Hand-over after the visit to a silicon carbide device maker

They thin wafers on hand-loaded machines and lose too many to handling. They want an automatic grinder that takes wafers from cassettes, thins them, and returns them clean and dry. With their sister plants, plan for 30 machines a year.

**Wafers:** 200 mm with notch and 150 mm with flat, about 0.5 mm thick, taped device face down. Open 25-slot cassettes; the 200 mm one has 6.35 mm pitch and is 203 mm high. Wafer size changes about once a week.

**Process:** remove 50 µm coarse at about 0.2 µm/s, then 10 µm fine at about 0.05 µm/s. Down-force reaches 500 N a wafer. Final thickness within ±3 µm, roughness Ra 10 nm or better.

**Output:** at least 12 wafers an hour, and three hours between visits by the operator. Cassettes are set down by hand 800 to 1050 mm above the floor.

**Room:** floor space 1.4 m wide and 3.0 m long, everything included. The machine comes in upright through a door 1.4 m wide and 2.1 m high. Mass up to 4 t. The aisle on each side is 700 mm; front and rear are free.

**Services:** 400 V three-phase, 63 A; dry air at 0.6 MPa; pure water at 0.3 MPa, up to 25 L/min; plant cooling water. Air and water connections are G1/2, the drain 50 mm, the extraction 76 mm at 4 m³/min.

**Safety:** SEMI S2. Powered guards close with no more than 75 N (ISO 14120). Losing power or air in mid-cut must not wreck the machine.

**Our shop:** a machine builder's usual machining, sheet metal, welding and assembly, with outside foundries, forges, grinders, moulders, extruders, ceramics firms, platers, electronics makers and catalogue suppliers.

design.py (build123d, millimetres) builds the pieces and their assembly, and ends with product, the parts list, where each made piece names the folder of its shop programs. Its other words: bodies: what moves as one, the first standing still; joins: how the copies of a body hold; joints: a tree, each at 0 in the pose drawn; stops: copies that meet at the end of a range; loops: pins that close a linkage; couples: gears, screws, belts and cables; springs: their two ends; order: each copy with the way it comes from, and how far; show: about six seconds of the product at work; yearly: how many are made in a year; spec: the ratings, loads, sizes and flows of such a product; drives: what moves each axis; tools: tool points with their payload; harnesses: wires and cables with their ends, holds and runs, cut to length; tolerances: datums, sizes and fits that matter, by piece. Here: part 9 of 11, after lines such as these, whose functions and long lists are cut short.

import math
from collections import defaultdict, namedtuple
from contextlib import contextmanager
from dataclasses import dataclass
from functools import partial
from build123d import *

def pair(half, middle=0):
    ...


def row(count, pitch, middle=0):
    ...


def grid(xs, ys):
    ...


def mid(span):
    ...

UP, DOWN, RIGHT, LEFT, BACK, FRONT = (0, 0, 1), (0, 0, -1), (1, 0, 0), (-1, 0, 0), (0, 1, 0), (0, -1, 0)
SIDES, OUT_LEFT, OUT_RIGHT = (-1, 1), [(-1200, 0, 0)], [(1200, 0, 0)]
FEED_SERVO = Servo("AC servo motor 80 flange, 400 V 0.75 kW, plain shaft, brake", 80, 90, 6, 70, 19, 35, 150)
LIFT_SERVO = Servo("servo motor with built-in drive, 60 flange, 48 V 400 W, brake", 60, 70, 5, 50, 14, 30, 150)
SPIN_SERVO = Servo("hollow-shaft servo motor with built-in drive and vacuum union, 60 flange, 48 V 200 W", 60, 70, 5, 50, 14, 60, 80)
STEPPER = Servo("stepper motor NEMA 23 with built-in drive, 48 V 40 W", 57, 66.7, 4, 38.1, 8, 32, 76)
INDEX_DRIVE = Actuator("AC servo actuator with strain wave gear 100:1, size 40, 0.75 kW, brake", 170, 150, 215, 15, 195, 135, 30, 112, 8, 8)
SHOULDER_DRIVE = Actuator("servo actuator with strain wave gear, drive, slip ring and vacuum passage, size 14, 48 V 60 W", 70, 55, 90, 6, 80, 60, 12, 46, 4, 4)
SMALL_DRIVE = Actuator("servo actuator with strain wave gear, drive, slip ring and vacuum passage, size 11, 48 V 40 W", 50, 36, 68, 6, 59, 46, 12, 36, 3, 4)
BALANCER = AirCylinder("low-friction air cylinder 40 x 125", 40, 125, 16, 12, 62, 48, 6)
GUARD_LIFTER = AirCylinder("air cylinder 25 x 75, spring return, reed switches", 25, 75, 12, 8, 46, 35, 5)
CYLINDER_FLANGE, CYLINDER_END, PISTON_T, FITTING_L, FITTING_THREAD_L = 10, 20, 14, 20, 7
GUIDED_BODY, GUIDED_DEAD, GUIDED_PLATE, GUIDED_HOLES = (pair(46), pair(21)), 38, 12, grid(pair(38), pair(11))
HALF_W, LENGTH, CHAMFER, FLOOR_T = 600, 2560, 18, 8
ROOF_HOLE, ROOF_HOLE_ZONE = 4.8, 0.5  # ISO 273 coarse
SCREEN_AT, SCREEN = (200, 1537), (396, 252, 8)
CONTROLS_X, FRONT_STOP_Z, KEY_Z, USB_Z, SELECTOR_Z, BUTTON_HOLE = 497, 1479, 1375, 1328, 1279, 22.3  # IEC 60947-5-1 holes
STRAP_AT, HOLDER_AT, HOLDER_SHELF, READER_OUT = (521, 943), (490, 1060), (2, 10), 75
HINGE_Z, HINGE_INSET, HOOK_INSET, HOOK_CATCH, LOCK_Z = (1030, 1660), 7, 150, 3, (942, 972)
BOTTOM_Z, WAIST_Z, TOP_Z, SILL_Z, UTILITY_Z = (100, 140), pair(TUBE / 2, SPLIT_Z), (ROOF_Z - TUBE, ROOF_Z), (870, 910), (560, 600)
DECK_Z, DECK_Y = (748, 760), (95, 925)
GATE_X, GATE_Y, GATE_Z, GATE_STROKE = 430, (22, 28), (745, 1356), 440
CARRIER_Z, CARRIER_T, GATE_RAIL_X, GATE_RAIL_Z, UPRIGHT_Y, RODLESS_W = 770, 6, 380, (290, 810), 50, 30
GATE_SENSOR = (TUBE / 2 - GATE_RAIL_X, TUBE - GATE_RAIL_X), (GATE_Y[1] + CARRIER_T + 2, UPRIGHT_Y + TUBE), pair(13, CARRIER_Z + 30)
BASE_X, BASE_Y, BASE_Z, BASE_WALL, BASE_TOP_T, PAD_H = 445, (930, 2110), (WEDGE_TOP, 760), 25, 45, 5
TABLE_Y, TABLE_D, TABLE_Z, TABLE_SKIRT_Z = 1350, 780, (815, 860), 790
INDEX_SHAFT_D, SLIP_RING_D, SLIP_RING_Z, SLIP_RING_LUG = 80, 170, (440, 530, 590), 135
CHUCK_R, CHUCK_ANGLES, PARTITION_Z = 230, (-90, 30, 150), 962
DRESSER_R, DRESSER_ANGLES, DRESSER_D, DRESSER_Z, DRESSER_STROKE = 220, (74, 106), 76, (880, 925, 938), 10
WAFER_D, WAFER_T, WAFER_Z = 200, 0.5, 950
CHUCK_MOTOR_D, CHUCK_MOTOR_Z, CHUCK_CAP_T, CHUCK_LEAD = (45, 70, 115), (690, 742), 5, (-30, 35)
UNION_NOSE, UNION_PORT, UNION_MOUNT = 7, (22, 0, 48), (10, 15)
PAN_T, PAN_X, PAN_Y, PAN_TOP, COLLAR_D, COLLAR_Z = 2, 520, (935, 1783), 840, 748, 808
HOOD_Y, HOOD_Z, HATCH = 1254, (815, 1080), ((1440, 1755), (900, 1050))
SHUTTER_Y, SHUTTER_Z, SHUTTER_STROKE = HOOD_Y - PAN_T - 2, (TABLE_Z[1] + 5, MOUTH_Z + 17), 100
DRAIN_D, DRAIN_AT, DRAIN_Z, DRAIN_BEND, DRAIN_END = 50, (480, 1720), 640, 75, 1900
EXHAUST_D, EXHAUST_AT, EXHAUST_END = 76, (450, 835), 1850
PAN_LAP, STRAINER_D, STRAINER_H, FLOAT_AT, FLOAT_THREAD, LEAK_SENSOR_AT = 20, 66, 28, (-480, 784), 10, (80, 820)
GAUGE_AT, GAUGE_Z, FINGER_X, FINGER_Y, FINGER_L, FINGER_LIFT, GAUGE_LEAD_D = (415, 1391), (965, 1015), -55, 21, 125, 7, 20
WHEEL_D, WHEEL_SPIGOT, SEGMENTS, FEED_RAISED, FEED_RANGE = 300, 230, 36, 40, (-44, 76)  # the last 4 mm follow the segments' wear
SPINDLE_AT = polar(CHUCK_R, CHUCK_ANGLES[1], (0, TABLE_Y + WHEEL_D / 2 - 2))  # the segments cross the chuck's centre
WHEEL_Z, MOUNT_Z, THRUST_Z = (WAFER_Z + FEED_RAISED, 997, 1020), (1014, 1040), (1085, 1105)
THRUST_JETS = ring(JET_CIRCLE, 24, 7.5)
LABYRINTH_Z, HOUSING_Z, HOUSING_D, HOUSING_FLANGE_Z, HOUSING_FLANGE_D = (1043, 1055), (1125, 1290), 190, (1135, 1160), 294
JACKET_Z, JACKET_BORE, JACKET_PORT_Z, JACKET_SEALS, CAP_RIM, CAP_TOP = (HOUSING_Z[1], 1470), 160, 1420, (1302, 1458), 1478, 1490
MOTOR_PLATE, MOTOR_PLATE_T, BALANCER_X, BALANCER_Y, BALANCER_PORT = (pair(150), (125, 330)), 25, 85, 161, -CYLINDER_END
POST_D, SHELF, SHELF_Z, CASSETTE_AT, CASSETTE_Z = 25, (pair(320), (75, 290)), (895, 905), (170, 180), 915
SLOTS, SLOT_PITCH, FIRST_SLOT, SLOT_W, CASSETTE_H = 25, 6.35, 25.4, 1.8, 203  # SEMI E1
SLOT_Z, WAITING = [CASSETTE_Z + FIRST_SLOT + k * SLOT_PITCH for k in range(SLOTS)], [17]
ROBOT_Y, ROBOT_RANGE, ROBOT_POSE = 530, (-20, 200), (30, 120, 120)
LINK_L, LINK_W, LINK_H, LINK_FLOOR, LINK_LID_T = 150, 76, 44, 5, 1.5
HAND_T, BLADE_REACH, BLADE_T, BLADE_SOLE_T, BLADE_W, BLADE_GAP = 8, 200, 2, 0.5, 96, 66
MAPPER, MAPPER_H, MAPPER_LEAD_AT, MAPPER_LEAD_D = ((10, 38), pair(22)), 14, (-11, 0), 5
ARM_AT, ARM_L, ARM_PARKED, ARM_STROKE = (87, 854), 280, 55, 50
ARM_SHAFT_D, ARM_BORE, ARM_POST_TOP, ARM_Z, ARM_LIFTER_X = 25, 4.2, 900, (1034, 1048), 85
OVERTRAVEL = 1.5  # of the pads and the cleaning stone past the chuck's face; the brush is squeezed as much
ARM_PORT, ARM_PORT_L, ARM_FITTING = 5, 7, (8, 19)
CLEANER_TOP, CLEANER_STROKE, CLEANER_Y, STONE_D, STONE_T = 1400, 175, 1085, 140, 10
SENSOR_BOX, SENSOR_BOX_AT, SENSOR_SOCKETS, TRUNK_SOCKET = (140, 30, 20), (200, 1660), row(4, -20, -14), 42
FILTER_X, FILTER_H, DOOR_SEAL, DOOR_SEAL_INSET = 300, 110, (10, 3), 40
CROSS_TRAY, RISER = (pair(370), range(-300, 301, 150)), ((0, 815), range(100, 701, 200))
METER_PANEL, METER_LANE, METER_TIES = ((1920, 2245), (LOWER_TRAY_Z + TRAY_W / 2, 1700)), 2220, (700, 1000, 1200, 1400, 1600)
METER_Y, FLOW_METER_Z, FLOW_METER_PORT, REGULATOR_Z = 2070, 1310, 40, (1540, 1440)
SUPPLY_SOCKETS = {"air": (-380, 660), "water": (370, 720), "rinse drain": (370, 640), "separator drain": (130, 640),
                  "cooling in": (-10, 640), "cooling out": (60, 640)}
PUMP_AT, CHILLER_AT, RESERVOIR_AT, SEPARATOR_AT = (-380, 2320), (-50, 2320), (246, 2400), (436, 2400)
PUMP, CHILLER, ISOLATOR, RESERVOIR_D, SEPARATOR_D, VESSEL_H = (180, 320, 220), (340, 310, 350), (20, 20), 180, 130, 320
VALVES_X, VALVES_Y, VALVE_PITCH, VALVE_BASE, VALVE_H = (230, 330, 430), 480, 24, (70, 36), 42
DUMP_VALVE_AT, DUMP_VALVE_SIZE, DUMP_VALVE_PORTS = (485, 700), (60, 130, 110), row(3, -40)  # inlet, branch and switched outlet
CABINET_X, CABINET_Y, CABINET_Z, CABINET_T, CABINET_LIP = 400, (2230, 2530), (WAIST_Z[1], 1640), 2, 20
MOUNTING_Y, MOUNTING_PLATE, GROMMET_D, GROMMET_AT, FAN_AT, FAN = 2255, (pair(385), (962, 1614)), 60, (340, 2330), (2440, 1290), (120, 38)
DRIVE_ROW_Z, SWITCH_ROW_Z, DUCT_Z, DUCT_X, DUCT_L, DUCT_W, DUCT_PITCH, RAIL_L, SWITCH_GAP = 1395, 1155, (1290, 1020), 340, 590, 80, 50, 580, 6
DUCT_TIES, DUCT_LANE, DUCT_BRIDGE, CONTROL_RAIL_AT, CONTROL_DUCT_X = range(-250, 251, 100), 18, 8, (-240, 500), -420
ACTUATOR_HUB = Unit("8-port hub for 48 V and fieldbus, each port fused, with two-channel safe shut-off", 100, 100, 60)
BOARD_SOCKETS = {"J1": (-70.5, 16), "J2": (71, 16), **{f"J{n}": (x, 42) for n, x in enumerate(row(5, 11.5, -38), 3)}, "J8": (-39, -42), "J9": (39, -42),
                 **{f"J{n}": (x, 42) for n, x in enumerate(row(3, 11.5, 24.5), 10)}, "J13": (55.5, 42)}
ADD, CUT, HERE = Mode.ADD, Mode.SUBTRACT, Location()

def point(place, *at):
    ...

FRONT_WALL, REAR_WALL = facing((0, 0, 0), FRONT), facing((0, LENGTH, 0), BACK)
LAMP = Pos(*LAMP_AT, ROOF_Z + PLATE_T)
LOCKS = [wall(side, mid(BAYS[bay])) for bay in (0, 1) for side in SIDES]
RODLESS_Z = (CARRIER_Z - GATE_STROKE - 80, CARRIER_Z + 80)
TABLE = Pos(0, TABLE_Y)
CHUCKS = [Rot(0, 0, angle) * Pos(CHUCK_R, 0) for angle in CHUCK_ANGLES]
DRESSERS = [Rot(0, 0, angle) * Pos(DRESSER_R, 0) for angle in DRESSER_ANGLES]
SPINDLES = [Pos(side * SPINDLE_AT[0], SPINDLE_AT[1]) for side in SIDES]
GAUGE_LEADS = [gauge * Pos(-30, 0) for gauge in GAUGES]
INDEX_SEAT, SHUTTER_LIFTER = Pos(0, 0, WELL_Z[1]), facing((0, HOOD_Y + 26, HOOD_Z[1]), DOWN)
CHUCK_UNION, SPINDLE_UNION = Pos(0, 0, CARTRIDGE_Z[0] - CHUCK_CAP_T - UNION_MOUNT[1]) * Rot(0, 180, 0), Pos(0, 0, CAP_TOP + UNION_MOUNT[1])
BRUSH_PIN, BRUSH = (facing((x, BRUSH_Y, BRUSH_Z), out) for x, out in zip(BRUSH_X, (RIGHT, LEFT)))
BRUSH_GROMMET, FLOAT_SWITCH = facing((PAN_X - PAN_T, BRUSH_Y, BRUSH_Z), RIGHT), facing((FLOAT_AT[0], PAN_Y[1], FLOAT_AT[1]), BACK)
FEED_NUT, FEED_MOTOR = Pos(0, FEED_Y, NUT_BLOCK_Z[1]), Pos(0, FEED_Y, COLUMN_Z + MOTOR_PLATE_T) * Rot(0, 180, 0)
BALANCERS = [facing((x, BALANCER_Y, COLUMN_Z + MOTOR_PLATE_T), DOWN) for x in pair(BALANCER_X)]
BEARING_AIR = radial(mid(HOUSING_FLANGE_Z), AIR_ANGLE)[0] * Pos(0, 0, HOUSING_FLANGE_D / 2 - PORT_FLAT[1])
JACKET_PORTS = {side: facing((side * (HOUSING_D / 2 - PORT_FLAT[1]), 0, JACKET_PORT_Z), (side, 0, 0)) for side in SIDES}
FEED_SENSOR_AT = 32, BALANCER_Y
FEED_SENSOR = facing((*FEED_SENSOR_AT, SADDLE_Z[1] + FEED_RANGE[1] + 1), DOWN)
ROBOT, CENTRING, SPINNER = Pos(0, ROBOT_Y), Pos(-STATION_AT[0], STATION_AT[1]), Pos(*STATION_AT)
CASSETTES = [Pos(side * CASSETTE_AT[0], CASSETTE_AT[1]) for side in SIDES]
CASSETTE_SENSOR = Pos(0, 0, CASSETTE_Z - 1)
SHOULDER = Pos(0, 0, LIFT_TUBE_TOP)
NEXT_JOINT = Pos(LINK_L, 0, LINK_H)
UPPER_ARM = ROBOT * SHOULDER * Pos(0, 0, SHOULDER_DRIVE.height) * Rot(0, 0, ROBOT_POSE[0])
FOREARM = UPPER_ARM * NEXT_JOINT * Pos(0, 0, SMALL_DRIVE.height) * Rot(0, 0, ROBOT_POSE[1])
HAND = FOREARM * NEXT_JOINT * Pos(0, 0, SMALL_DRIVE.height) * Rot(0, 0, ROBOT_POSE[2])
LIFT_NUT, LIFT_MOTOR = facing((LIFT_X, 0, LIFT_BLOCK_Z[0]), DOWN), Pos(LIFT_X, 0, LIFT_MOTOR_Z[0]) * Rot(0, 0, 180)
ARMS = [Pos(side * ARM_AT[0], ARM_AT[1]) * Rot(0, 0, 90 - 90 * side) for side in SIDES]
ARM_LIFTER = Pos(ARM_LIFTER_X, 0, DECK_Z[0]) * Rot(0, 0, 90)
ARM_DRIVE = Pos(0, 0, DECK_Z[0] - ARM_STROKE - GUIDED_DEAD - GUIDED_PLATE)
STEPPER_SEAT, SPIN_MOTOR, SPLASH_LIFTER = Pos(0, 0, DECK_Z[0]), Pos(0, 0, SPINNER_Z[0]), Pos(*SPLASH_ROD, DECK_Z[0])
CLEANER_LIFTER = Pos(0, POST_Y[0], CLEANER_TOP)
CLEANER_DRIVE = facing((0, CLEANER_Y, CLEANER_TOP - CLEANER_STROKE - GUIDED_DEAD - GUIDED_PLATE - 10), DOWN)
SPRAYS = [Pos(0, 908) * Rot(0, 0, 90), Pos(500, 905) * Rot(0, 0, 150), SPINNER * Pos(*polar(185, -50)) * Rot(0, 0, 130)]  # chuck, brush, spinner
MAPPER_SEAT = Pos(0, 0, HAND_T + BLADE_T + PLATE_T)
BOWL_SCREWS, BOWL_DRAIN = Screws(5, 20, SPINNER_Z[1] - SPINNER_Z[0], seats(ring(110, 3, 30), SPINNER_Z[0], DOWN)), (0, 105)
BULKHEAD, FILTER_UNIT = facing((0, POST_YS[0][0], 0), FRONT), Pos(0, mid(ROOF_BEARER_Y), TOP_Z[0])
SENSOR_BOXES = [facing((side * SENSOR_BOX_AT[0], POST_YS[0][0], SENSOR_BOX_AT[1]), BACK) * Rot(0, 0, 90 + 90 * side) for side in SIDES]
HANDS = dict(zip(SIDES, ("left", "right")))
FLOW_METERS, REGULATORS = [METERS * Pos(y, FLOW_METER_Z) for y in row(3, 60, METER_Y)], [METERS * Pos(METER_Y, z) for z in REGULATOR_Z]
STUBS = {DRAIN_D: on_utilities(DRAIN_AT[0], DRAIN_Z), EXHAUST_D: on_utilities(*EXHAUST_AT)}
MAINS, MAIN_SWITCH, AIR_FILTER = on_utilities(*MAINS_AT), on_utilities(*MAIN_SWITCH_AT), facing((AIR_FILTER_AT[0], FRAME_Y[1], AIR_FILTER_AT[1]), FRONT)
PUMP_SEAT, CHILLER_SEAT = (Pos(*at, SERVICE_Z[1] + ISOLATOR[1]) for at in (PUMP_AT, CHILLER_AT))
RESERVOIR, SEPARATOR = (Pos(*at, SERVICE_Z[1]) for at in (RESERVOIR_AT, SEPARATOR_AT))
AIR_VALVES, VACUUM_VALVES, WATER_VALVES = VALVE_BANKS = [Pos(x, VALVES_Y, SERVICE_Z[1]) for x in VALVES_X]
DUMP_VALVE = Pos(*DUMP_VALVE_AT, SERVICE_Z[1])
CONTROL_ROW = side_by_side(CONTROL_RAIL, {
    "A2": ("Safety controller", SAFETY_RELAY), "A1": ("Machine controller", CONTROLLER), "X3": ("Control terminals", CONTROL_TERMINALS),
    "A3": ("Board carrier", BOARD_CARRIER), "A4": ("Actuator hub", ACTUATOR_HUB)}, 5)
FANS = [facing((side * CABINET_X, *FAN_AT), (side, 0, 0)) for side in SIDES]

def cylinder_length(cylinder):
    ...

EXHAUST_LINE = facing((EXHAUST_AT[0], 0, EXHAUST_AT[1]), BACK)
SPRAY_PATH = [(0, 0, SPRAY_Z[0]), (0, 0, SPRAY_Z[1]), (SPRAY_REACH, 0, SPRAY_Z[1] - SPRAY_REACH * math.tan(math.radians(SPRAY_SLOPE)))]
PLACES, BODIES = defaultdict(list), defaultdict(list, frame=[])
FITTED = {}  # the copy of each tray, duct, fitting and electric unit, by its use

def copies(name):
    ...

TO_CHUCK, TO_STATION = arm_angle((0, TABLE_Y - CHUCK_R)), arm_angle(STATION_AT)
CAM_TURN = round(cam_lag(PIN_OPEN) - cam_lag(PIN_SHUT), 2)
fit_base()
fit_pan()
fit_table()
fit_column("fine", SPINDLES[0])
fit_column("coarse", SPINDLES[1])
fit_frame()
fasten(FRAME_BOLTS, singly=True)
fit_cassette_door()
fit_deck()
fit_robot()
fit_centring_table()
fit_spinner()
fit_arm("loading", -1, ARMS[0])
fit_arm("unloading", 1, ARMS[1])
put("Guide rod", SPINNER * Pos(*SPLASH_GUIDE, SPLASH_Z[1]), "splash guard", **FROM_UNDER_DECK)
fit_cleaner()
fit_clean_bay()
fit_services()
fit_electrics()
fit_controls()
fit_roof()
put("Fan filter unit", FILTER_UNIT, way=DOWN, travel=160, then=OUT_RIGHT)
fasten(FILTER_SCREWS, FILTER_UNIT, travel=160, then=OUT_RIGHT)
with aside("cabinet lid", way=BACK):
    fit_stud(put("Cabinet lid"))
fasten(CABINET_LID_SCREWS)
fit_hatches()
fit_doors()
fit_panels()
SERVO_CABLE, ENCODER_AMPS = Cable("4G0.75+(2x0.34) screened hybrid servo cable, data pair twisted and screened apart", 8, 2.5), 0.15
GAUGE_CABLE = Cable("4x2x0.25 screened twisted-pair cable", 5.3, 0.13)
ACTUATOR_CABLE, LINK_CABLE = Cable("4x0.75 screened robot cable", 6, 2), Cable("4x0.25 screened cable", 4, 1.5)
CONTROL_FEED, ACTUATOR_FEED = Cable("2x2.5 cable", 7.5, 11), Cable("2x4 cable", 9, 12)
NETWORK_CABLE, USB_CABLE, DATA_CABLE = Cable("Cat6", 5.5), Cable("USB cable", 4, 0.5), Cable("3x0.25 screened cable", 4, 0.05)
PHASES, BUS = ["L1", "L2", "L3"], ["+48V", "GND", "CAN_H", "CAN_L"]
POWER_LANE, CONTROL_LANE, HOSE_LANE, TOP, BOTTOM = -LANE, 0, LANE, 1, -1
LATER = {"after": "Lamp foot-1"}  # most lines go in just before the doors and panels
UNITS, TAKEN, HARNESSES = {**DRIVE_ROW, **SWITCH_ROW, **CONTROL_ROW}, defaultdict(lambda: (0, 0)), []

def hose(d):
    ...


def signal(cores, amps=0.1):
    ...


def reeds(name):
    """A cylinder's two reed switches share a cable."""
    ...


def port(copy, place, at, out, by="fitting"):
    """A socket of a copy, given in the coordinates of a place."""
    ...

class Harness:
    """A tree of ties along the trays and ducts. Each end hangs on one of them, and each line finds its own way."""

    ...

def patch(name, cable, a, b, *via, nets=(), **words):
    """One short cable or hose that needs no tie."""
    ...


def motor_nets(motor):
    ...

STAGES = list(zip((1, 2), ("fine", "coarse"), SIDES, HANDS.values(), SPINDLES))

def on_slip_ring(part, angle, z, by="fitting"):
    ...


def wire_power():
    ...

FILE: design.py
# 24 V, 20 A from G1 over the fused terminals X3: controller A1, safety controller A2, interface board, touch panel, filter unit, cabinet fans, valve nodes
#   interface board: brakes of feeds, index and robot lift (over A2's relay pair), water and vacuum valves, brush, guard locks, lamp tower
#   A1 lowers and reads each gauge finger; it reads cassette sensors, the three flow contacts, the pan's float and the leak sensor, and over the two
#     sensor boxes limit sensors, both air pressures and the reed switches of cleaner and shutter. Low air, water or vacuum, or 800 N of thrust
#     by a feed's current, lifts and brakes the wheels; so do float and leak sensor, which also shut all water valves
#   A2 reads stop buttons, guard locks, the cassette door's interlock, key, selector, and the safe state of inverters, drives and dump valve.
#     At a stop or any open door, the cassette door too, it stops A1, T3 and T4 and exhausts the air axes at once, drops all brakes after 0.15 s,
#     and takes the torque from T3, T4 and hub A4 after 0.3 s. Only the spindles, raised in the shut hood, run on while the cassette door is open;
#     A1 opens it between two cuts. With the key turned and side doors open, axes move only while the selector is held, T3 and T4 at limited speed
# 48 V, 20 A from G2 over hub A4, with the fieldbus: robot lift and joints, both arms, centring motor, spinner, cleaner
# The fieldbus alone goes on to the air valves' node, which reads the reed switches of cassette door, both arm lifts and splash guard,
#   and to the vacuum valves' node, which reads the vacuum switches and works blow-off and back-flush
def wire_controls():
    loom = Harness("Control", CONTROL_LANE)
    terminal, rear = partial(loom.terminal, side=TOP), loom.way(None, "control duct", DUCT_TIES)
    top = loom.way(loom.way("control duct -250", "low riser", RISER[1][1:]), "left riser", RISER[1])
    across = loom.way(top, "front", CROSS_TRAY[1])
    loom.way(top, "upper left", range(200, 2001, 200))
    loom.way(across, "upper right", range(400, 2001, 200))
    loom.way(across, "right riser", RISER[1][::-1])
    loom.way(rear, "lower left", range(1200, 2001, 200))
    cabinet = loom.way(loom.way(rear, "floor", CROSS_TRAY[1]), "lower right", range(1200, 2201, 200), (490, 900, 330))
    loom.way(loom.way(cabinet, "right duct", [-150], (400, 2340, 600), (DUCT_X, GROMMET_AT[1], CABINET_Z[0])), "upper duct", DUCT_TIES)

    def board(socket):
        return loom.end(socket, {"board": "Interface board-1", "ref": socket, "keyed": "label"}, f"control duct {50 if BOARD_SOCKETS[socket][0] > 0 else 150}")

    def device(name, source, nets, *far, amps=0.1):
        near = board(source) if source in BOARD_SOCKETS else terminal(source, pins=len(nets), toward=[-1])
        loom.cable(signal(len(nets), amps), near, loom.end(name, *far), nets)

    trunks, free = defaultdict(list), defaultdict(lambda: list(SENSOR_SOCKETS))

    def box_socket(k, signals):
        trunks[k] += signals
        return port(f"Sensor box-{k}", SENSOR_BOXES[k - 1], (free[k].pop(0), 0, SENSOR_BOX[2]), UP, "M8 4")

    def sensor(name, k, *far):
        signals = [name.replace(" ", "_")]
        near = loom.end(f"{name} input", box_socket(k, signals), f"upper {HANDS[SIDES[k - 1]]} 1200")
        loom.cable(signal(2 + len(signals)), near, loom.end(name, *far), supply + signals)

    def network(key):
        return loom.terminal(key, TOP if key in CONTROL_ROW else BOTTOM, 1, 20, "RJ45", toward=pair(2))  # from further off, in a wide bend

    supply = ["+24VIN", "GND"]
    loom.cable(CONTROL_FEED, terminal("G1", side=BOTTOM, pins=2, pitch=7.5, toward=[-1]), terminal("X3", pins=2, pitch=7.5), supply)
    loom.cable(ACTUATOR_FEED, terminal("G2", side=BOTTOM, pins=2, pitch=7.5, toward=[-1]), terminal("A4", pins=2, pitch=7.5), BUS[:2])
    for load, amps in ((terminal("A1", pins=2), 1), (terminal("A2", pins=2), 0.5), (board("J1"), 6)):
        loom.wire(1, amps, terminal("X3", pins=2), load, supply)
    for k, (fan, side) in enumerate(zip(FANS, SIDES), 1):
        loom.cable(signal(2, 0.2), terminal("X3", pins=2),
                   loom.end(f"fan {k}", port(f"Cabinet fan-{k}", fan, (-side * FAN[0] / 2, 0, -30), (-side, 0, 0), "lead"), f"upper duct {-250 * side}"),
                   supply)
    for key in ("K1", "K2"):
        loom.cable(signal(4), terminal("A2", pins=4), terminal(key, pins=4, toward=[-1]), [f"{key}_COIL", "GND", "+24VIN", f"{key}_MIRROR"])
    loom.cable(DATA_CABLE, board("J2"), terminal("A1", pins=3), ["GND", "A", "B"])
    for a, b in (("A1", "A4"), ("A4", "T2"), ("T2", "T3"), ("T3", "T4"), ("T4", "T1")):
        loom.cable(NETWORK_CABLE, network(a), network(b))

    screen, controls = FRONT_WALL * Pos(*SCREEN_AT, -50), FRONT_WALL * Pos(CONTROLS_X, 0, -38)
    device("screen", "X3", supply, port("Touch panel-1", screen, (-90, -40, 0), DOWN, "pluggable 3.81 2"), "front 0", amps=1.25)
    loom.cable(NETWORK_CABLE, network("A1"), loom.end("screen data", port("Touch panel-1", screen, (-30, -40, 0), DOWN, "RJ45"), "front 0"))
    patch("USB", USB_CABLE, port("Touch panel-1", screen, (120, -70, 0), DOWN, "USB-A"), port("Usb socket-1", controls, (0, USB_Z, 0), DOWN, "USB-A"))
    device("key", "A2", ["+24VIN", "KEY"], port("Key switch-1", controls, (0, KEY_Z, 0), DOWN, "ferrule"), "right riser 700")
    device("float", "A1", ["+24VIN", "PAN_LOW"], port("Float switch-1", FLOAT_SWITCH, (0, 0, 16), UP, "lead"), "lower left 2000")
    loom.wire(1, 0, terminal("X3", pins=1), loom.end("strap", port("Strap socket-1", FRONT_WALL, (*STRAP_AT, -14), DOWN, "solder"), "right riser 100"), ["PE"])
    loom.wire(2.5, 0, terminal("X3", pins=1), terminal("X1", pins=1), ["PE"])
    for k, place in enumerate(PLACES["Stop button"], 1):
        x, y, _ = point(place)
        tie = "right riser 700" if k == 1 else f"upper {HANDS[math.copysign(1, x)]} {max(400, int(y - 60) // 200 * 200)}"
        device(f"stop {k}", "A2", ["TEST1", f"STOP{k}A", "TEST2", f"STOP{k}B"], port(f"Stop button-{k}", place, (0, 0, -38), DOWN, "ferrule"), tie)
    for k, socket in enumerate(("J11", "J12"), 1):  # A2 passes the request to unlock on once the spindles stand still
        loom.cable(signal(2, 0.5), board(socket), terminal("A2", pins=2), ["+24V", f"LOCKS{k}"])
    for k, (place, (bay, side)) in enumerate(zip(LOCKS, grid((0, 1), SIDES)), 1):
        way, gap = side * (1 - 2 * bay), (side * (PAN_X + 10), (PAN_Y[0] + 15, HOOD_Y - 20)[bay])
        device(f"lock {k}", "A2", [*supply, f"UNLOCK{k}", f"DOOR{k}A", f"DOOR{k}B"],
               port(f"Guard lock-{k}", place, (60 * way, mid(LOCK_Z), -40), (way, 0, 0), "M12 5"),
               f"lower {HANDS[side]} 1200", (*gap, BASE_Z[1]), (*gap, WAIST_Z[0]), amps=0.3)
    device("lamps", "J13", ["+24V", "GREEN", "YELLOW", "RED", "BUZZER"], port("Lamp foot-1", LAMP, (0, 0, 0), DOWN, "M12 5"), top)

    for k, stage, side, hand, place in STAGES:
        device(f"{stage} brake", f"J{3 + k}", ["+24VB", f"BRAKE{k}"],
               port(f"Feed motor-{k}", place * FEED_MOTOR, (0, FEED_SERVO.square / 2, -60), BACK, "M8 3"), f"upper {hand} 2000", amps=0.43)
        sensor(f"{stage} limit", k, port(f"Limit sensor-{k}", place * FEED_SENSOR, (0, 0, -60), DOWN, "lead"),
               f"upper {hand} 1600", point(place, side * 150, 90, 1700), point(place, FEED_SENSOR_AT[0], 100, 1650))
        device(f"cassette {k}", "A1", [*supply, f"CASSETTE{k}"], port(f"Cassette sensor-{k}", CASSETTES[k - 1] * CASSETTE_SENSOR, (0, 0, -60), DOWN, "lead"),
               "low riser 500", point(CASSETTES[k - 1], -30, 0, DECK_Z[0] - 40 * k))
    sensor("bearing air", 2, port("Air regulator-1", REGULATORS[0], (0, 36, -25), BACK, "M8 3"), "upper right 2000")
    sensor("balance air", 2, port("Air regulator-2", REGULATORS[1], (-30, 0, -35), LEFT, "M8 3"), "upper right 1800")
    patch("Cleaner switches", signal(4), box_socket(1, reeds("cleaner")[2:]),
          port("Cleaner cylinder-1", CLEANER_LIFTER, (GUIDED_BODY[0][0], 0, -60), LEFT, "M8 4"), nets=reeds("cleaner"))
    patch("Shutter switches", signal(4), box_socket(1, reeds("shutter")[2:]),
          port("Shutter cylinder-1", SHUTTER_LIFTER, (GUIDED_BODY[0][0], -10, -SHUTTER_STROKE), LEFT, "M8 4"), (-170, HOOD_Y + 30, 1400), nets=reeds("shutter"))
    for k, (place, hand) in enumerate(zip(SENSOR_BOXES, HANDS.values()), 1):
        device(f"trunk {k}", "A1", supply + trunks[k], port(f"Sensor box-{k}", place, (TRUNK_SOCKET, 0, SENSOR_BOX[2]), UP, "M12 12"), f"upper {hand} 1000")
    device("filter unit", "X3", supply, port("Fan filter unit-1", FILTER_UNIT, (-FILTER_X, 200, -25), LEFT, "M8 3"), "upper left 600", amps=1.7)
    device("index brake", "J6", ["+24VB", "BRAKE3"], port("Index actuator-1", TABLE * INDEX_SEAT, (-INDEX_DRIVE.body / 2, 0, -130), LEFT, "M8 3"),
           "lower left 1200", (-BASE_X, TABLE_Y - 30, 270), amps=0.43)
    device("lift brake", "J7", ["+24VB", "BRAKE4"],
           port("Lift motor-1", ROBOT * LIFT_MOTOR, (0, -LIFT_SERVO.square / 2, -70), FRONT, "M8 3"), "floor 0", amps=0.43)
    device("brush", "J10", ["+24V", "BRUSH"], port("Brush motor-1", BRUSH, (8, 0, -55), DOWN, "lead"),
           "lower right 1200", (PAN_X + 10, 1000, BASE_Z[1]), (PAN_X + 10, PAN_Y[0] + 5, WAIST_Z[1]), amps=0.33)
    for use, socket, bank, count in (("Water", "J8", WATER_VALVES, 5), ("Vacuum", "J9", VACUUM_VALVES, 6)):
        nets = [net for n in range(1, count + 1) for net in ("+24V", f"{use.upper()}{n}")]
        device(f"{use.lower()} valves", socket, nets, port(f"{use} valves-1", bank, (0, 4 * VALVE_PITCH + 14, 24), BACK, "D-sub 15"), "floor 300", amps=0.25)

    under = (12, 0, -SMALL_DRIVE.length), DOWN, "M12 4"
    nodes = {"lift": (port("Lift motor-1", ROBOT * LIFT_MOTOR, (0, -LIFT_SERVO.square / 2, -115), FRONT, "M12 4"), "floor 0"),
             "shoulder": (port("Shoulder actuator-1", ROBOT * SHOULDER, (-10, 0, -SHOULDER_DRIVE.length), DOWN, "lead"),
                          "floor -150", point(ROBOT, -110, 60, 230), point(ROBOT, -10, 0, 450)),
             "loading arm": (port("Joint actuator-3", ARMS[0] * ARM_DRIVE, *under), "floor -150"),
             "unloading arm": (port("Joint actuator-4", ARMS[1] * ARM_DRIVE, *under), "floor 0"),
             "spinner": (port("Spinner motor-1", SPINNER * SPIN_MOTOR, (-17, 0, -SPIN_SERVO.length), DOWN, "M12 4"), "floor 150"),
             "cleaner": (port("Joint actuator-5", CLEANER_DRIVE, *under), "upper left 1000", (-230, CLEANER_Y + 50, 1350))}
    sockets = [port(FITTED["A4"], UNITS["A4"][2], (*at, ACTUATOR_HUB.d), UP, "M12 4") for at in grid(row(4, 24), pair(11))]
    for (name, far), socket in zip(nodes.items(), sockets):
        loom.cable(ACTUATOR_CABLE, loom.end(f"hub {name}", socket, "control duct 150" if name == "cleaner" else "floor -150"), loom.end(name, *far), BUS)
    patch("Centring", ACTUATOR_CABLE, sockets[-1], port("Centring motor-1", CENTRING * STEPPER_SEAT, (0, 0, -STEPPER.length), DOWN, "M12 4"), nets=BUS)

    def on_bank(use, bank, x, end, by):
        return port(f"{use} valves-1", bank, (x, end * (4 * VALVE_PITCH + 14), 24), (0, end, 0), by)
    loom.cable(DATA_CABLE, loom.end("hub air valves", sockets[-2], "floor -150"),
               loom.end("air valves", on_bank("Air", AIR_VALVES, 0, 1, "M12 4"), "floor 150"), BUS[1:], first=2)  # the 48 V pin stays free
    device("valve supply", "X3", supply, on_bank("Air", AIR_VALVES, -22, 1, "M8 3"), "floor 150", amps=1.5)
    patch("Valve link", LINK_CABLE, on_bank("Air", AIR_VALVES, 0, -1, "M12 4"), on_bank("Vacuum", VACUUM_VALVES, 0, -1, "M12 4"), nets=supply + BUS[2:])
    device("door interlock", "A2", [*supply, "GATEA", "GATEB"],
           port("Door interlock-1", HERE, (mid(GATE_SENSOR[0]), GATE_SENSOR[1][1], mid(GATE_SENSOR[2])), BACK, "M8 4"), "low riser 700")
    loom.cable(signal(3), terminal("A2", pins=3), terminal("A4", pins=3), ["GND", "HUB_ON_A", "HUB_ON_B"])
    for key in ("T1", "T2"):
        loom.cable(signal(7, 0.3), terminal("A2", pins=7), terminal(key, side=BOTTOM, pins=7),
                   supply + [f"{key}_{net}" for net in ("STOP", "STO_A", "STO_B", "STILL_A", "STILL_B")])
    for k, place in enumerate(FLOW_METERS, 1):
        device(f"flow {k}", "A1", ["+24VIN", f"FLOW{k}"], port(f"Flow meter-{k}", place, (0, 0, -8), DOWN, "M8 3"), "upper right 2000")
    for k, stage, _, hand, _ in STAGES:
        head = loom.end(f"{stage} gauge", port(f"Gauge head-{k}", GAUGE_LEADS[k - 1], (0, 0, GAUGE_Z[1]), UP, "M8 8"), f"upper {hand} 1200")
        loom.cable(GAUGE_CABLE, terminal("A1", pins=8, toward=[-2]), head, supply + [f"{stage}_{net}" for net in ("LOWER_A", "LOWER_B", "A+", "A-", "B+", "B-")])
    device("leak", "A1", [*supply, "FLOOR_DRY"], port("Leak sensor-1", Pos(*LEAK_SENSOR_AT, FLOOR_T), (0, 0, 16), UP, "lead"), "floor 0")
    for key in ("T3", "T4"):
        loom.cable(signal(8, 0.3), terminal("A2", pins=8), terminal(key, side=BOTTOM, pins=8),
                   supply + [f"{key}_{net}" for net in ("STOP", "STO_A", "STO_B", "SLOW_A", "SLOW_B", "SAFE")])
    loom.cable(signal(2, 1.7), board("J3"), terminal("A2", pins=2), ["+24V", "+24VB"])
    loom.cable(signal(4), terminal("A2", pins=4), terminal("A1", pins=4), ["GND", "STOP", "SET_UP", "RESET"])
    device("dump valve", "A2", [*supply, "AIR_ON_A", "AIR_ON_B", "EXHAUSTED"],
           port("Dump valve-1", DUMP_VALVE, (-DUMP_VALVE_SIZE[0] / 2, 40, 80), LEFT, "M12 5"), "floor 150", amps=0.17)
    device("selector", "A2", ["TEST1", "HOLD_A", "TEST2", "HOLD_B"], port("Selector switch-1", controls, (0, SELECTOR_Z, 0), DOWN, "ferrule"), "right riser 500")


# Air, 0.54 MPa: service unit, reservoir, regulators for the spindles' bearings and the balancers, the separator's drain; then, behind the lockable hand valve,
#   over the dump valve, the island's rear zone: shutter, cleaner, arm lifts, splash guard, dressers
#   from the branch, its front zone: cassette door (regulated to 0.5 MPa), the blade's ejector, blow-off
# Water, 0.3 MPa: valves to both wheels over flow meters, to three spray pipes, and to the vacuum valves to back-flush the chucks
# Chilled water runs through both jackets in turn; the plant's cooling water takes the chiller's heat away
# Vacuum: pump, separator, valves to three chucks, both pads and the spinner; the blade has the island's ejector
def lay_hoses():
    rear, deck = Harness("Rear hoses", HOSE_LANE), Harness("Deck hoses", HOSE_LANE)
    rear.way(None, "lower right", [800, *range(1200, 2001, 200)])
    rear.way(rear.way(rear.way("lower right 1800", "meters", METER_TIES), "upper right", range(2000, 1399, -200)), "roof", CROSS_TRAY[1][::-1])
    deck.way(None, "floor", CROSS_TRAY[1][::-1])
    outlets = {"Air": iter(grid((8, 24), row(7, -VALVE_PITCH))),
               "Vacuum": iter(grid([16], row(7, -VALVE_PITCH))), "Water": iter(grid([16], row(6, -VALVE_PITCH)))}

    def valve(use, *at):
        """That port of the bank, or the next free one from the rear."""
        return port(f"{use} valves-1", VALVE_BANKS[list(outlets).index(use)], (*(at or next(outlets[use])), VALVE_BASE[1]), UP)

    def line(name, d, a, b, loom=rear):
        loom.cable(hose(d), loom.end(f"{name} from", *a), loom.end(f"{name} to", *b))

    inputs = (port("Air valves-1", AIR_VALVES, (-20, y, VALVE_BASE[1] + VALVE_H), UP, "M8 4") for y in row(7, -VALVE_PITCH))

    def switches(name, *far):
        deck.cable(signal(4), deck.end(f"{name} input", next(inputs), "floor 300"), deck.end(f"{name} switches", *far), reeds(name))

    def fitting(copy, length=FITTING_L):
        name, number = copy.split("-")
        return port(copy, PLACES[name][int(number) - 1], (0, 0, length), UP)

    def socket(use):
        return fitting(FITTED[use])

    def meter(k, end):
        return port(f"Flow meter-{k}", FLOW_METERS[k - 1], (0, end * FLOW_METER_PORT, -14), DOWN), f"meters {1400 + 200 * end}"

    def regulator(k, n):
        return port(f"Air regulator-{k}", REGULATORS[k - 1], (30, row(5, 14)[n], -32), RIGHT), "meters 1600" if n else f"meters {1600 - 200 * k}"

    def on_vessel(copy, place, z, tie="lower right 2000"):
        return port(copy, place, (0, -(RESERVOIR_D if place is RESERVOIR else SEPARATOR_D) / 2, z), FRONT), tie

    valves = "lower right 800"
    patch("Air inlet", hose(12), socket("air"), port("Air service unit-1", AIR_FILTER, (-80, 0, 40), LEFT))
    patch("Air main", hose(12), port("Air service unit-1", AIR_FILTER, (80, 0, 40), RIGHT),
          port("Air reservoir-1", RESERVOIR, (0, 0, VESSEL_H), UP), (150, 2420, 600))
    patch("Pump inlet", hose(16), port("Vacuum pump-1", PUMP_SEAT, (0, 120, PUMP[2]), UP),
          port("Water separator-1", SEPARATOR, (0, 0, VESSEL_H), UP), (-250, 2450, 550), (300, 2450, 560))
    inlet, branch, outlet = (port("Dump valve-1", DUMP_VALVE, (0, y, DUMP_VALVE_SIZE[2]), UP) for y in DUMP_VALVE_PORTS)
    line("valve air", 8, on_vessel("Air reservoir-1", RESERVOIR, 220), (inlet, valves))
    patch("Switched air", hose(8), outlet, valve("Air"))
    patch("Steady air", hose(6), branch, valve("Air", 8, -4 * VALVE_PITCH))
    line("vacuum", 12, on_vessel("Water separator-1", SEPARATOR, 280), (valve("Vacuum"), valves))
    line("water", 12, (socket("water"), "lower right 2000"), (valve("Water"), valves))
    patch("Separator drain", hose(12), port("Water separator-1", SEPARATOR * Rot(0, 0, 125), (SEPARATOR_D / 2, 0, 30), RIGHT),
          socket("separator drain"), (300, 2515, 300), (190, 2490, 480), (140, 2410, 570))
    patch("Separator air", hose(6), port("Air reservoir-1", RESERVOIR * Rot(0, 0, 30), (0, -RESERVOIR_D / 2, VESSEL_H / 2), FRONT),
          port("Water separator-1", SEPARATOR, (0, -SEPARATOR_D / 2 - 20, VESSEL_H / 2), FRONT))
    for use in ("cooling in", "cooling out"):
        patch(use.capitalize(), hose(12), socket(use), port("Spindle chiller-1", CHILLER_SEAT, (SUPPLY_SOCKETS[use][0] - CHILLER_AT[0], 50, CHILLER[2]), UP))
    patch("Blow-off", hose(6), valve("Air", 24, -4 * VALVE_PITCH), valve("Vacuum", 8, -4 * VALVE_PITCH))
    patch("Back-flush", hose(6), valve("Water", 16, -4 * VALVE_PITCH), valve("Vacuum", 24, -4 * VALVE_PITCH))
    drain = Harness("Rinse drain", POWER_LANE, "@spinner")
    line("drain", 12, (socket("bowl"), "lower right 1200", (490, 920, 580), point(SPINNER, *BOWL_DRAIN, 700)),
         (socket("rinse drain") | LATER, drain.way(None, "lower right", range(1200, 2201, 200))), drain)
    for k, use in enumerate(("bearing air", "balance air"), 1):
        line(use, 8, on_vessel("Air reservoir-1", RESERVOIR, 220 + 30 * k, "meters 700"), regulator(k, 0))
    for k, stage, side, _, place in STAGES:
        tie = f"roof {150 * side}"
        line(f"{stage} bearing", 8, regulator(1, k), (fitting(f"Small fitting-{3 * k - 2}"), tie, point(place, 170, -260, 1250)))
        line(f"{stage} water", 10, (valve("Water"), valves), meter(k, -1))
        line(f"{stage} wheel", 10, meter(k, 1),
             (port(f"Union housing-{3 + k}", place * SPINDLE_UNION, UNION_PORT, RIGHT), tie, point(place, 110, -150, 1540)))
        for n, seat in enumerate(BALANCERS, 2 * k - 1):
            line(f"balancer {n}", 6, regulator(2, n),
                 (port(f"Balance cylinder-{n}", place * seat, (0, BALANCER.bore / 2 + 4, BALANCER_PORT), BACK), f"roof {row(5, 150)[n]:.0f}"))
    chilled = [(port("Spindle chiller-1", CHILLER_SEAT, (CHILLER[0] / 2, y, 320), RIGHT), "meters 700") for y in (-70, -40)]
    jackets = [fitting(f"Small fitting-{n}") for n in (2, 3, 5, 6)]
    line("chilled flow", 8, chilled[0], meter(3, -1))
    line("jacket flow", 8, meter(3, 1), (jackets[0], "roof -300", (-400, 1450, 1430)))
    patch("Jacket link", hose(8), *jackets[1:3], (0, SPINDLE_AT[1] - 130, JACKET_PORT_Z))
    line("jacket return", 8, (jackets[3], "roof 300", (400, 1450, 1430)), chilled[1])
    for k, (use, angle) in enumerate(zip(("Vacuum", "Vacuum", "Vacuum", "Air"), row(4, 14)), 1):
        line(f"table {k}", 6, (valve(use), valves),
             (on_slip_ring("stator", angle, mid(SLIP_RING_Z)), "lower right 1200", (BASE_X - 40, TABLE_Y - 90 + 20 * k, 450)))
    for k, z in enumerate((-20, -CLEANER_STROKE - 20), 1):
        line(f"cleaner {k}", 4, (valve("Air"), valves), (port("Cleaner cylinder-1", CLEANER_LIFTER, (GUIDED_BODY[0][1], 0, z), RIGHT), "roof 150"))

    for k, (x, z) in enumerate(((8, -20), (24, -SHUTTER_STROKE - 20)), 1):
        line(f"shutter {k}", 4, (valve("Air", x, 4 * VALVE_PITCH), valves),
             (port("Shutter cylinder-1", SHUTTER_LIFTER, (GUIDED_BODY[0][1], -10, z), RIGHT), "roof 150", (200 - 30 * k, HOOD_Y + 50, 1320)))
    for k, (task, place) in enumerate(zip(("loading", "unloading"), ARMS), 1):
        side = SIDES[k - 1]
        for n, z in enumerate((-20, -ARM_STROKE - 20), 1):
            line(f"{task} lift {n}", 4, (valve("Air"), "floor 300"),
                 (port(f"Arm cylinder-{k}", place * ARM_LIFTER, (0, GUIDED_BODY[1][0], z), FRONT), f"floor {150 * side}"), deck)
        line(f"{task} pad", 6, (valve("Vacuum"), "floor 300"),
             (port(f"Joint actuator-{2 + k}", place * ARM_DRIVE, (-10, 0, -SMALL_DRIVE.length), DOWN), f"floor {150 * k}"), deck)
        switches(task, port(f"Arm cylinder-{k}", place * ARM_LIFTER, (-side * 30, GUIDED_BODY[1][0], -45), FRONT, "M8 4"), f"floor {150 * side}")
        patch(f"{task.capitalize()} arm", hose(4), *[fitting(f"Arm fitting-{n}", ARM_FITTING[1]) for n in (2 * k - 1, 2 * k)],
              point(PLACES["Transfer arm"][k - 1], ARM_L / 2, 0, ARM_Z[1] + 40))
    patch("Splash guard", hose(4), valve("Air"), port("Guard cylinder-1", SPINNER * SPLASH_LIFTER, (0, 0, -cylinder_length(GUARD_LIFTER)), DOWN))
    patch("Blade", hose(4), valve("Air") | LATER, port("Shoulder actuator-1", ROBOT * SHOULDER, (10, 0, -SHOULDER_DRIVE.length), DOWN),
          (190, 370, 330), (70, 380, 160), point(ROBOT, 10, 0, 400), after="@robot column")
    patch("Spinner vacuum", hose(6), valve("Vacuum"), port("Spinner motor-1", SPINNER * SPIN_MOTOR, (0, 0, -SPIN_SERVO.length), DOWN))
    patch("Guard switches", signal(4), next(inputs),
          port("Guard cylinder-1", SPINNER * SPLASH_LIFTER, (0, -GUARD_LIFTER.bore / 2 - 4, -80), FRONT, "M8 4"), nets=reeds("guard"))
    patch("Door switches", signal(4), next(inputs), port("Door cylinder-1", HERE, (0, UPRIGHT_Y + 28, RODLESS_Z[0] + 100), BACK, "M8 4"), nets=reeds("door"))
    for k in (1, 2):
        patch(f"Cassette door {k}", hose(6), valve("Air"), port("Door cylinder-1", HERE, (0, UPRIGHT_Y + 28, RODLESS_Z[0] + 6 + 18 * k), BACK))
    for k, place in enumerate(SPRAYS, 1):
        patch(f"Spray {k}", hose(8), valve("Water"), port(f"Spray pipe-{k}", place, SPRAY_PATH[0], DOWN))

def wire_moving_parts():
    for k, (angle, chuck) in enumerate(zip(CHUCK_ANGLES, CHUCKS), 1):
        patch(f"Chuck {k} motor", SERVO_CABLE, on_slip_ring("rotor", angle + 25, SLIP_RING_Z[1] + 20, "M17 6") | {"fitted_in_place": True},
              port(f"Chuck stator-{k}", TABLE * chuck, (*CHUCK_LEAD, CHUCK_MOTOR_Z[0]), DOWN, "lead"), nets=motor_nets(f"chuck_{k}"))
        patch(f"Chuck {k} vacuum", hose(6), on_slip_ring("rotor", angle, SLIP_RING_Z[2] - 12),
              port(f"Union housing-{k}", TABLE * chuck * CHUCK_UNION, UNION_PORT, RIGHT))
    for k, (angle, dresser) in enumerate(zip(DRESSER_ANGLES, DRESSERS), 1):
        patch(f"Dresser {k}", hose(4), on_slip_ring("rotor", angle, SLIP_RING_Z[2] - 12),
              port(f"Dresser cylinder-{k}", TABLE * dresser, (0, 0, TABLE_Z[1]), DOWN))
    for k, (name, link, root) in enumerate((("Upper arm", UPPER_ARM, "Shoulder output-1"), ("Forearm", FOREARM, "Joint output-1")), 1):
        for what, cable, y, by, nets in (("cable", LINK_CABLE, -5, "Micro-Fit 2x2", BUS), ("hose", hose(4), 5, "fitting", ())):
            patch(f"{name} {what}", cable, port(root, link, (0, y, 0), UP, by),
                  port(f"Joint actuator-{k}", link * NEXT_JOINT * Rot(0, 0, 180 - 2 * y), (SMALL_DRIVE.body / 2, 0, -14), RIGHT, by),
                  nets=nets, after=f"Joint actuator-{k}")
    mapper = Harness("Mapping sensor", after="Mapping sensor-1")  # the slip ring's leads, from the supply and an input of the wrist's drive
    plug = port("Mapping sensor-1", HAND * MAPPER_SEAT, (MAPPER[0][0], 0, MAPPER_H - 5), LEFT, "JST GH 3") | {"fitted_in_place": True}
    mapper.wire(0.14, 0.03, mapper.end("a", port("Joint output-2", HAND, (*MAPPER_LEAD_AT, 0), UP, "lead") | {"pitch": 1.2}),
                mapper.end("b", plug, "a"), ["+48V", "GND", "MAP"])


wire_power()
wire_controls()
lay_hoses()
wire_moving_parts()


# ---- At work ----
def reach(x, y):
    """The robot's joints that put the blade's centre there, pointing to the front."""
    to_wrist = x, y + BLADE_REACH - ROBOT_Y
    elbow = 2 * math.degrees(math.acos(math.hypot(*to_wrist) / (2 * LINK_L)))
    shoulder = math.degrees(math.atan2(*to_wrist[::-1])) % 360 - elbow / 2
    angles = shoulder, elbow, sum(ROBOT_POSE) - shoulder - elbow
    return {name: round(angle - drawn, 1) for name, angle, drawn in zip(("shoulder", "elbow", "wrist"), angles, ROBOT_POSE)}


FLOWS = [
    *[{"of": "water", "bar": 3, "in": point(place * SPINDLE_UNION, UNION_PORT[0] - 2, *UNION_PORT[1:]), "out": point(place, 0, 0, MOUNT_Z[0] + 2), "bore": 5}
      for place in SPINDLES],
    {"of": "water", "bar": 3, "in": point(SPINDLES[1] * JACKET_PORTS[-1]), "out": point(SPINDLES[1] * JACKET_PORTS[1]), "bore": 3},
    {"of": "air", "bar": 5, "in": point(SPINDLES[1] * BEARING_AIR), "out": point(SPINDLES[1], *THRUST_JETS[0], LABYRINTH_Z[1] + 5), "bore": 2},
    {"of": "water", "bar": 0, "in": [*DRAIN_AT, BASE_Z[1] - 5], "out": point(STUBS[DRAIN_D]), "bore": 40},
    {"of": "air", "bar": 0, "in": point(EXHAUST_LINE, 0, 0, PAN_Y[1] + 5), "out": point(STUBS[EXHAUST_D]), "bore": 65},
]
BEFORE_CASSETTE, IN_MOUTH, IN_CASSETTE = (reach(-CASSETTE_AT[0], CASSETTE_AT[1] + out) for out in (170, 80, 0))
UNDER_WAFER = round(SLOT_Z[WAITING[0]] - SLOT_PITCH / 2 - point(HAND, 0, 0, HAND_T + BLADE_T)[2], 1)
CUT_FEED, ON_WAFER = WAFER_T - FEED_RAISED, round(FINGER_LIFT - math.degrees(WAFER_T / FINGER_L), 1)
GAUGING = {"gauge 1 finger 1": ON_WAFER, "gauge 1 finger 2": FINGER_LIFT, "gauge 2 finger 1": FINGER_LIFT, "gauge 2 finger 2": ON_WAFER}


def grinding(turns):
    return {"coarse spindle": 1440 * turns, "fine spindle": 1440 * turns, "spinner": 1080 * turns, "brush": 540 * turns, "cleaner": 180 * turns,
            **{f"chuck {k}": 360 * turns for k in (1, 2, 3)}}


SHOW = [
    {"move": {"cassette door": GATE_STROKE}, "seconds": 0.6},
    {"move": {"cassette door": 0, **{f"door {k}": 90 for k in (3, 4, 7, 8)}}, "seconds": 0.6},
    {"move": {**BEFORE_CASSETTE, "robot lift": UNDER_WAFER}, "seconds": 0.7},
    {"move": {**IN_MOUTH, "loading arm": TO_STATION, "centring cam": CAM_TURN}, "seconds": 0.5},
    {"move": {**IN_CASSETTE, "loading lift": ARM_STROKE, "loading pad": OVERTRAVEL}, "seconds": 0.4},
    {"move": {**IN_MOUTH, "loading lift": 0, "loading pad": 0, "centring cam": 0, "unloading arm": TO_STATION, "shutter": SHUTTER_STROKE}, "seconds": 0.5},
    {"move": {**BEFORE_CASSETTE, "index": 120, "loading arm": 0, "unloading arm": 0}, "seconds": 1},
    {"move": {"shutter": 0}, "seconds": 0.3},
    {"move": {"coarse feed": CUT_FEED, "fine feed": CUT_FEED, **GAUGING, "cleaner lift": CLEANER_STROKE - OVERTRAVEL, "splash guard": GUARD_LIFTER.stroke,
              **grinding(0.5)}, "seconds": 1, "steady": True},
    {"move": {"cleaner lift": 0, **grinding(1)}, "seconds": 1, "steady": True},
    {"move": {"loading arm": TO_CHUCK, **grinding(1.5)}, "seconds": 1, "steady": True},
]


def roof_holes(place, screws, d, depth):
    """Roof and rails are drilled with one full-length bushed template, so that all countersunk heads seat."""
    return {"features": [{"at": point(place.inverse() * seat, 0, 0, -depth), "d": d, "position": ROOF_HOLE_ZONE} for seat in screws]}


if __name__ == "__main__":
    assembly = Compound(children=[
        *copies("Joint actuator"),  # Joint actuator
        *copies("Joint output"),  # Joint output
        *copies("Limit sensor"),  # Limit sensor
        *copies("Small fitting"),  # Small fitting
        *copies("Large fitting"),  # Large fitting
        *copies("Cable gland"),  # Cable gland
        *copies("Floor plate"),  # Floor plate
        *copies("Levelling wedge"),  # Levelling wedge
        *copies("Levelling foot"),  # Levelling foot
        *copies("Foot nut"),  # Foot nut
        *copies("Foot boss"),  # Foot boss
        *copies("Corner post"),  # Corner post
        *copies("Bottom rail"),  # Bottom rail
        *copies("End bearer"),  # End bearer
        *copies("Foot bearer"),  # Foot bearer
        *copies("Tray bearer"),  # Tray bearer
        *copies("Middle post"),  # Middle post
        *copies("Deck rail"),  # Deck rail
        *copies("Deck bearer"),  # Deck bearer
        *copies("Door upright"),  # Door upright
        *copies("Sill"),  # Sill
        *copies("Front waist rail"),  # Front waist rail
        *copies("Middle waist rail"),  # Middle waist rail
        *copies("Rear waist rail"),  # Rear waist rail
        *copies("Rear bearer"),  # Rear bearer
        *copies("Cabinet bearer"),  # Cabinet bearer
        *copies("Cleaner beam"),  # Cleaner beam
        *copies("Top rail"),  # Top rail
        *copies("Head bearer"),  # Head bearer
        *copies("Roof bearer"),  # Roof bearer
        *copies("Lower post cover"),  # Lower post cover
        *copies("Upper post cover"),  # Upper post cover
        *copies("Upper front cover"),  # Upper front cover
        *copies("Door reveal"),  # Door reveal
        *copies("Lower front cover"),  # Lower front cover
        *copies("Cover stiffener"),  # Cover stiffener
        *copies("Lower rear cover"),  # Lower rear cover
        *copies("Upper rear cover"),  # Upper rear cover
        *copies("Handling panel"),  # Handling panel
        *copies("Grinding panel"),  # Grinding panel
        *copies("Service panel"),  # Service panel
        *copies("Blind panel"),  # Blind panel
        *copies("Window panel"),  # Window panel
        *copies("Panel hook"),  # Panel hook
        *copies("Panel rib"),  # Panel rib
        *copies("Latch keeper"),  # Latch keeper
        *copies("Post keeper"),  # Post keeper
        *copies("Long keeper"),  # Long keeper
        *copies("Latch housing"),  # Latch housing
        *copies("Roof"),  # Roof
        *copies("Left glazed door"),  # Left glazed door
        *copies("Right glazed door"),  # Right glazed door
        *copies("Intake door"),  # Intake door
        *copies("Left plain door"),  # Left plain door
        *copies("Right plain door"),  # Right plain door
        *copies("Door pull"),  # Door pull
        *copies("Lock strike"),  # Lock strike
        *copies("Guard lock"),  # Guard lock
        *copies("Hinge arm"),  # Hinge arm
        *copies("Hinge leaf"),  # Hinge leaf
        *copies("Front pane"),  # Front pane
        *copies("Door pane"),  # Door pane
        *copies("Meter pane"),  # Meter pane
        *copies("Cassette door"),  # Cassette door
        *copies("Door channel"),  # Door channel
        *copies("Door head"),  # Door head
        *copies("Door clamp strip"),  # Door clamp strip
        *copies("Door carrier"),  # Door carrier
        *copies("Door rail"),  # Door rail
        *copies("Door carriage"),  # Door carriage
        *copies("Door cylinder"),  # Door cylinder
        *copies("Door piston"),  # Door piston
        *copies("Door interlock"),  # Door interlock
        *copies("Touch panel"),  # Touch panel
        *copies("Touch glass"),  # Touch glass
        *copies("Ring nut"),  # Ring nut
        *copies("Stop button"),  # Stop button
        *copies("Stop guard"),  # Stop guard
        *copies("Stop bracket"),  # Stop bracket
        *copies("Key switch"),  # Key switch
        *copies("Usb socket"),  # Usb socket
        *copies("Selector switch"),  # Selector switch
        *copies("Strap socket"),  # Strap socket
        *copies("Socket nut"),  # Socket nut
        *copies("Reader holder"),  # Reader holder
        *copies("Barcode reader"),  # Barcode reader
        *copies("Lamp foot"),  # Lamp foot
        *copies("Lamp pole"),  # Lamp pole
        *copies("Green lamp"),  # Green lamp
        *copies("Yellow lamp"),  # Yellow lamp
        *copies("Red lamp"),  # Red lamp
        *copies("Lamp cap"),  # Lamp cap
        *copies("Base"),  # Base
        *copies("Index actuator"),  # Index actuator
        *copies("Index output"),  # Index output
        *copies("Index shaft"),  # Index shaft
        *copies("Hub clamp"),  # Hub clamp
        *copies("Slip ring stator"),  # Slip ring stator
        *copies("Slip ring rotor"),  # Slip ring rotor
        *copies("Drive spacer"),  # Drive spacer
        *copies("Table outer ring"),  # Table outer ring
        *copies("Table inner ring"),  # Table inner ring
        *copies("Index table"),  # Index table
        *copies("Table cover"),  # Table cover
        *copies("Cartridge seal"),  # Cartridge seal
        *copies("Dresser seal"),  # Dresser seal
        *copies("Partition"),  # Partition
        *copies("Dresser cylinder"),  # Dresser cylinder
        *copies("Dresser rod"),  # Dresser rod
        *copies("Dresser cap"),  # Dresser cap
        *copies("Dressing stone"),  # Dressing stone
        *copies("Chuck housing"),  # Chuck housing
        *copies("Chuck outer ring"),  # Chuck outer ring
        *copies("Chuck inner ring"),  # Chuck inner ring
        *copies("Chuck nut"),  # Chuck nut
        *copies("Chuck stator"),  # Chuck stator
        *copies("Chuck rotor"),  # Chuck rotor
        *copies("Chuck shaft"),  # Chuck shaft
        *copies("Chuck seal"),  # Chuck seal
        *copies("Chuck cap"),  # Chuck cap
        *copies("Union housing"),  # Union housing
        *copies("Union rotor"),  # Union rotor
        *copies("Union mount"),  # Union mount
        *copies("Chuck plate"),  # Chuck plate
        *copies("Chuck frame"),  # Chuck frame
        *copies("Porous disc"),  # Porous disc
        *copies("Porous ring"),  # Porous ring
        *copies("Pan"),  # Pan
        *copies("Pan front"),  # Pan front
        *copies("Pan back"),  # Pan back
        *copies("Pan collar"),  # Pan collar
        *copies("Drain pipe"),  # Drain pipe
        *copies("Drain strainer"),  # Drain strainer
        *copies("Float switch"),  # Float switch
        *copies("Float nut"),  # Float nut
        *copies("Leak sensor"),  # Leak sensor
        *copies("Mist duct"),  # Mist duct
        *copies("Hood"),  # Hood
        *copies("Hood curtain"),  # Hood curtain
        *copies("Hood divider"),  # Hood divider
        *copies("Divider lip"),  # Divider lip
        *copies("Shutter"),  # Shutter
        *copies("Shutter cylinder"),  # Shutter cylinder
        *copies("Shutter slide"),  # Shutter slide
        *copies("Wheel hatch"),  # Wheel hatch
        *copies("Hatch gasket"),  # Hatch gasket
        *copies("Gauge post"),  # Gauge post
        *copies("Post seal"),  # Post seal
        *copies("Gauge head"),  # Gauge head
        *copies("Gauge finger"),  # Gauge finger
        *copies("Brush bracket"),  # Brush bracket
        *copies("Brush motor"),  # Brush motor
        *copies("Brush motor shaft"),  # Brush motor shaft
        *copies("Brush core"),  # Brush core
        *copies("Brush sleeve"),  # Brush sleeve
        *copies("Brush pin"),  # Brush pin
        *copies("Column"),  # Column
        *copies("Column dowel"),  # Column dowel
        *copies("Feed rail"),  # Feed rail
        *copies("Feed carriage"),  # Feed carriage
        *copies("Saddle"),  # Saddle
        *copies("Nut block"),  # Nut block
        *copies("Feed screw"),  # Feed screw
        *copies("Feed nut"),  # Feed nut
        *copies("Feed support"),  # Feed support
        *copies("Feed support ring"),  # Feed support ring
        *copies("Feed coupling"),  # Feed coupling
        *copies("Feed motor"),  # Feed motor
        *copies("Feed motor shaft"),  # Feed motor shaft
        *copies("Feed motor plate"),  # Feed motor plate
        *copies("Feed buffer"),  # Feed buffer
        *copies("Way cover"),  # Way cover
        *copies("Balance cylinder"),  # Balance cylinder
        *copies("Balance rod"),  # Balance rod
        *copies("Tilt adjuster"),  # Tilt adjuster
        *copies("Tilt nut"),  # Tilt nut
        *copies("Spindle housing"),  # Spindle housing
        *copies("Bearing sleeve"),  # Bearing sleeve
        *copies("Thrust spacer"),  # Thrust spacer
        *copies("Thrust plate"),  # Thrust plate
        *copies("Labyrinth cover"),  # Labyrinth cover
        *copies("Channel seal"),  # Channel seal
        *copies("Spindle shaft"),  # Spindle shaft
        *copies("Thrust disc"),  # Thrust disc
        *copies("Coolant seal"),  # Coolant seal
        *copies("Wheel mount"),  # Wheel mount
        *copies("Coolant slinger"),  # Coolant slinger
        *copies("Coarse wheel"),  # Coarse wheel
        *copies("Fine wheel"),  # Fine wheel
        *copies("Spindle stator"),  # Spindle stator
        *copies("Spindle rotor"),  # Spindle rotor
        *copies("Cooling sleeve"),  # Cooling sleeve
        *copies("Stator pin"),  # Stator pin
        *copies("Jacket seal"),  # Jacket seal
        *copies("Water jacket"),  # Water jacket
        *copies("Spindle cap"),  # Spindle cap
        *copies("Wheel guard"),  # Wheel guard
        *copies("Wheel guard ring"),  # Wheel guard ring
        *copies("Deck"),  # Deck
        *copies("Shelf post"),  # Shelf post
        *copies("Cassette shelf"),  # Cassette shelf
        *copies("Cassette nest"),  # Cassette nest
        *copies("Cassette"),  # Cassette
        *copies("Wafer"),  # Wafer
        *copies("Cassette sensor"),  # Cassette sensor
        *copies("Robot flange"),  # Robot flange
        *copies("Robot spine"),  # Robot spine
        *copies("Lift rail"),  # Lift rail
        *copies("Lift carriage"),  # Lift carriage
        *copies("Lift slide"),  # Lift slide
        *copies("Lift block"),  # Lift block
        *copies("Lift bearing plate"),  # Lift bearing plate
        *copies("Lift motor plate"),  # Lift motor plate
        *copies("Lift support"),  # Lift support
        *copies("Lift support ring"),  # Lift support ring
        *copies("Lift screw"),  # Lift screw
        *copies("Lift nut"),  # Lift nut
        *copies("Lift coupling"),  # Lift coupling
        *copies("Lift motor"),  # Lift motor
        *copies("Lift motor shaft"),  # Lift motor shaft
        *copies("Lift tube"),  # Lift tube
        *copies("Shoulder actuator"),  # Shoulder actuator
        *copies("Shoulder output"),  # Shoulder output
        *copies("Upper arm"),  # Upper arm
        *copies("Forearm"),  # Forearm
        *copies("Link lid"),  # Link lid
        *copies("Robot hand"),  # Robot hand
        *copies("Blade"),  # Blade
        *copies("Blade sole"),  # Blade sole
        *copies("Blade clamp"),  # Blade clamp
        *copies("Mapping sensor"),  # Mapping sensor
        *copies("Arm cylinder"),  # Arm cylinder
        *copies("Arm cylinder slide"),  # Arm cylinder slide
        *copies("Arm bracket"),  # Arm bracket
        *copies("Arm post"),  # Arm post
        *copies("Arm bush"),  # Arm bush
        *copies("Arm shaft"),  # Arm shaft
        *copies("Transfer arm"),  # Transfer arm
        *copies("Pad frame"),  # Pad frame
        *copies("Porous pad"),  # Porous pad
        *copies("Arm fitting"),  # Arm fitting
        *copies("Pad bolt"),  # Pad bolt
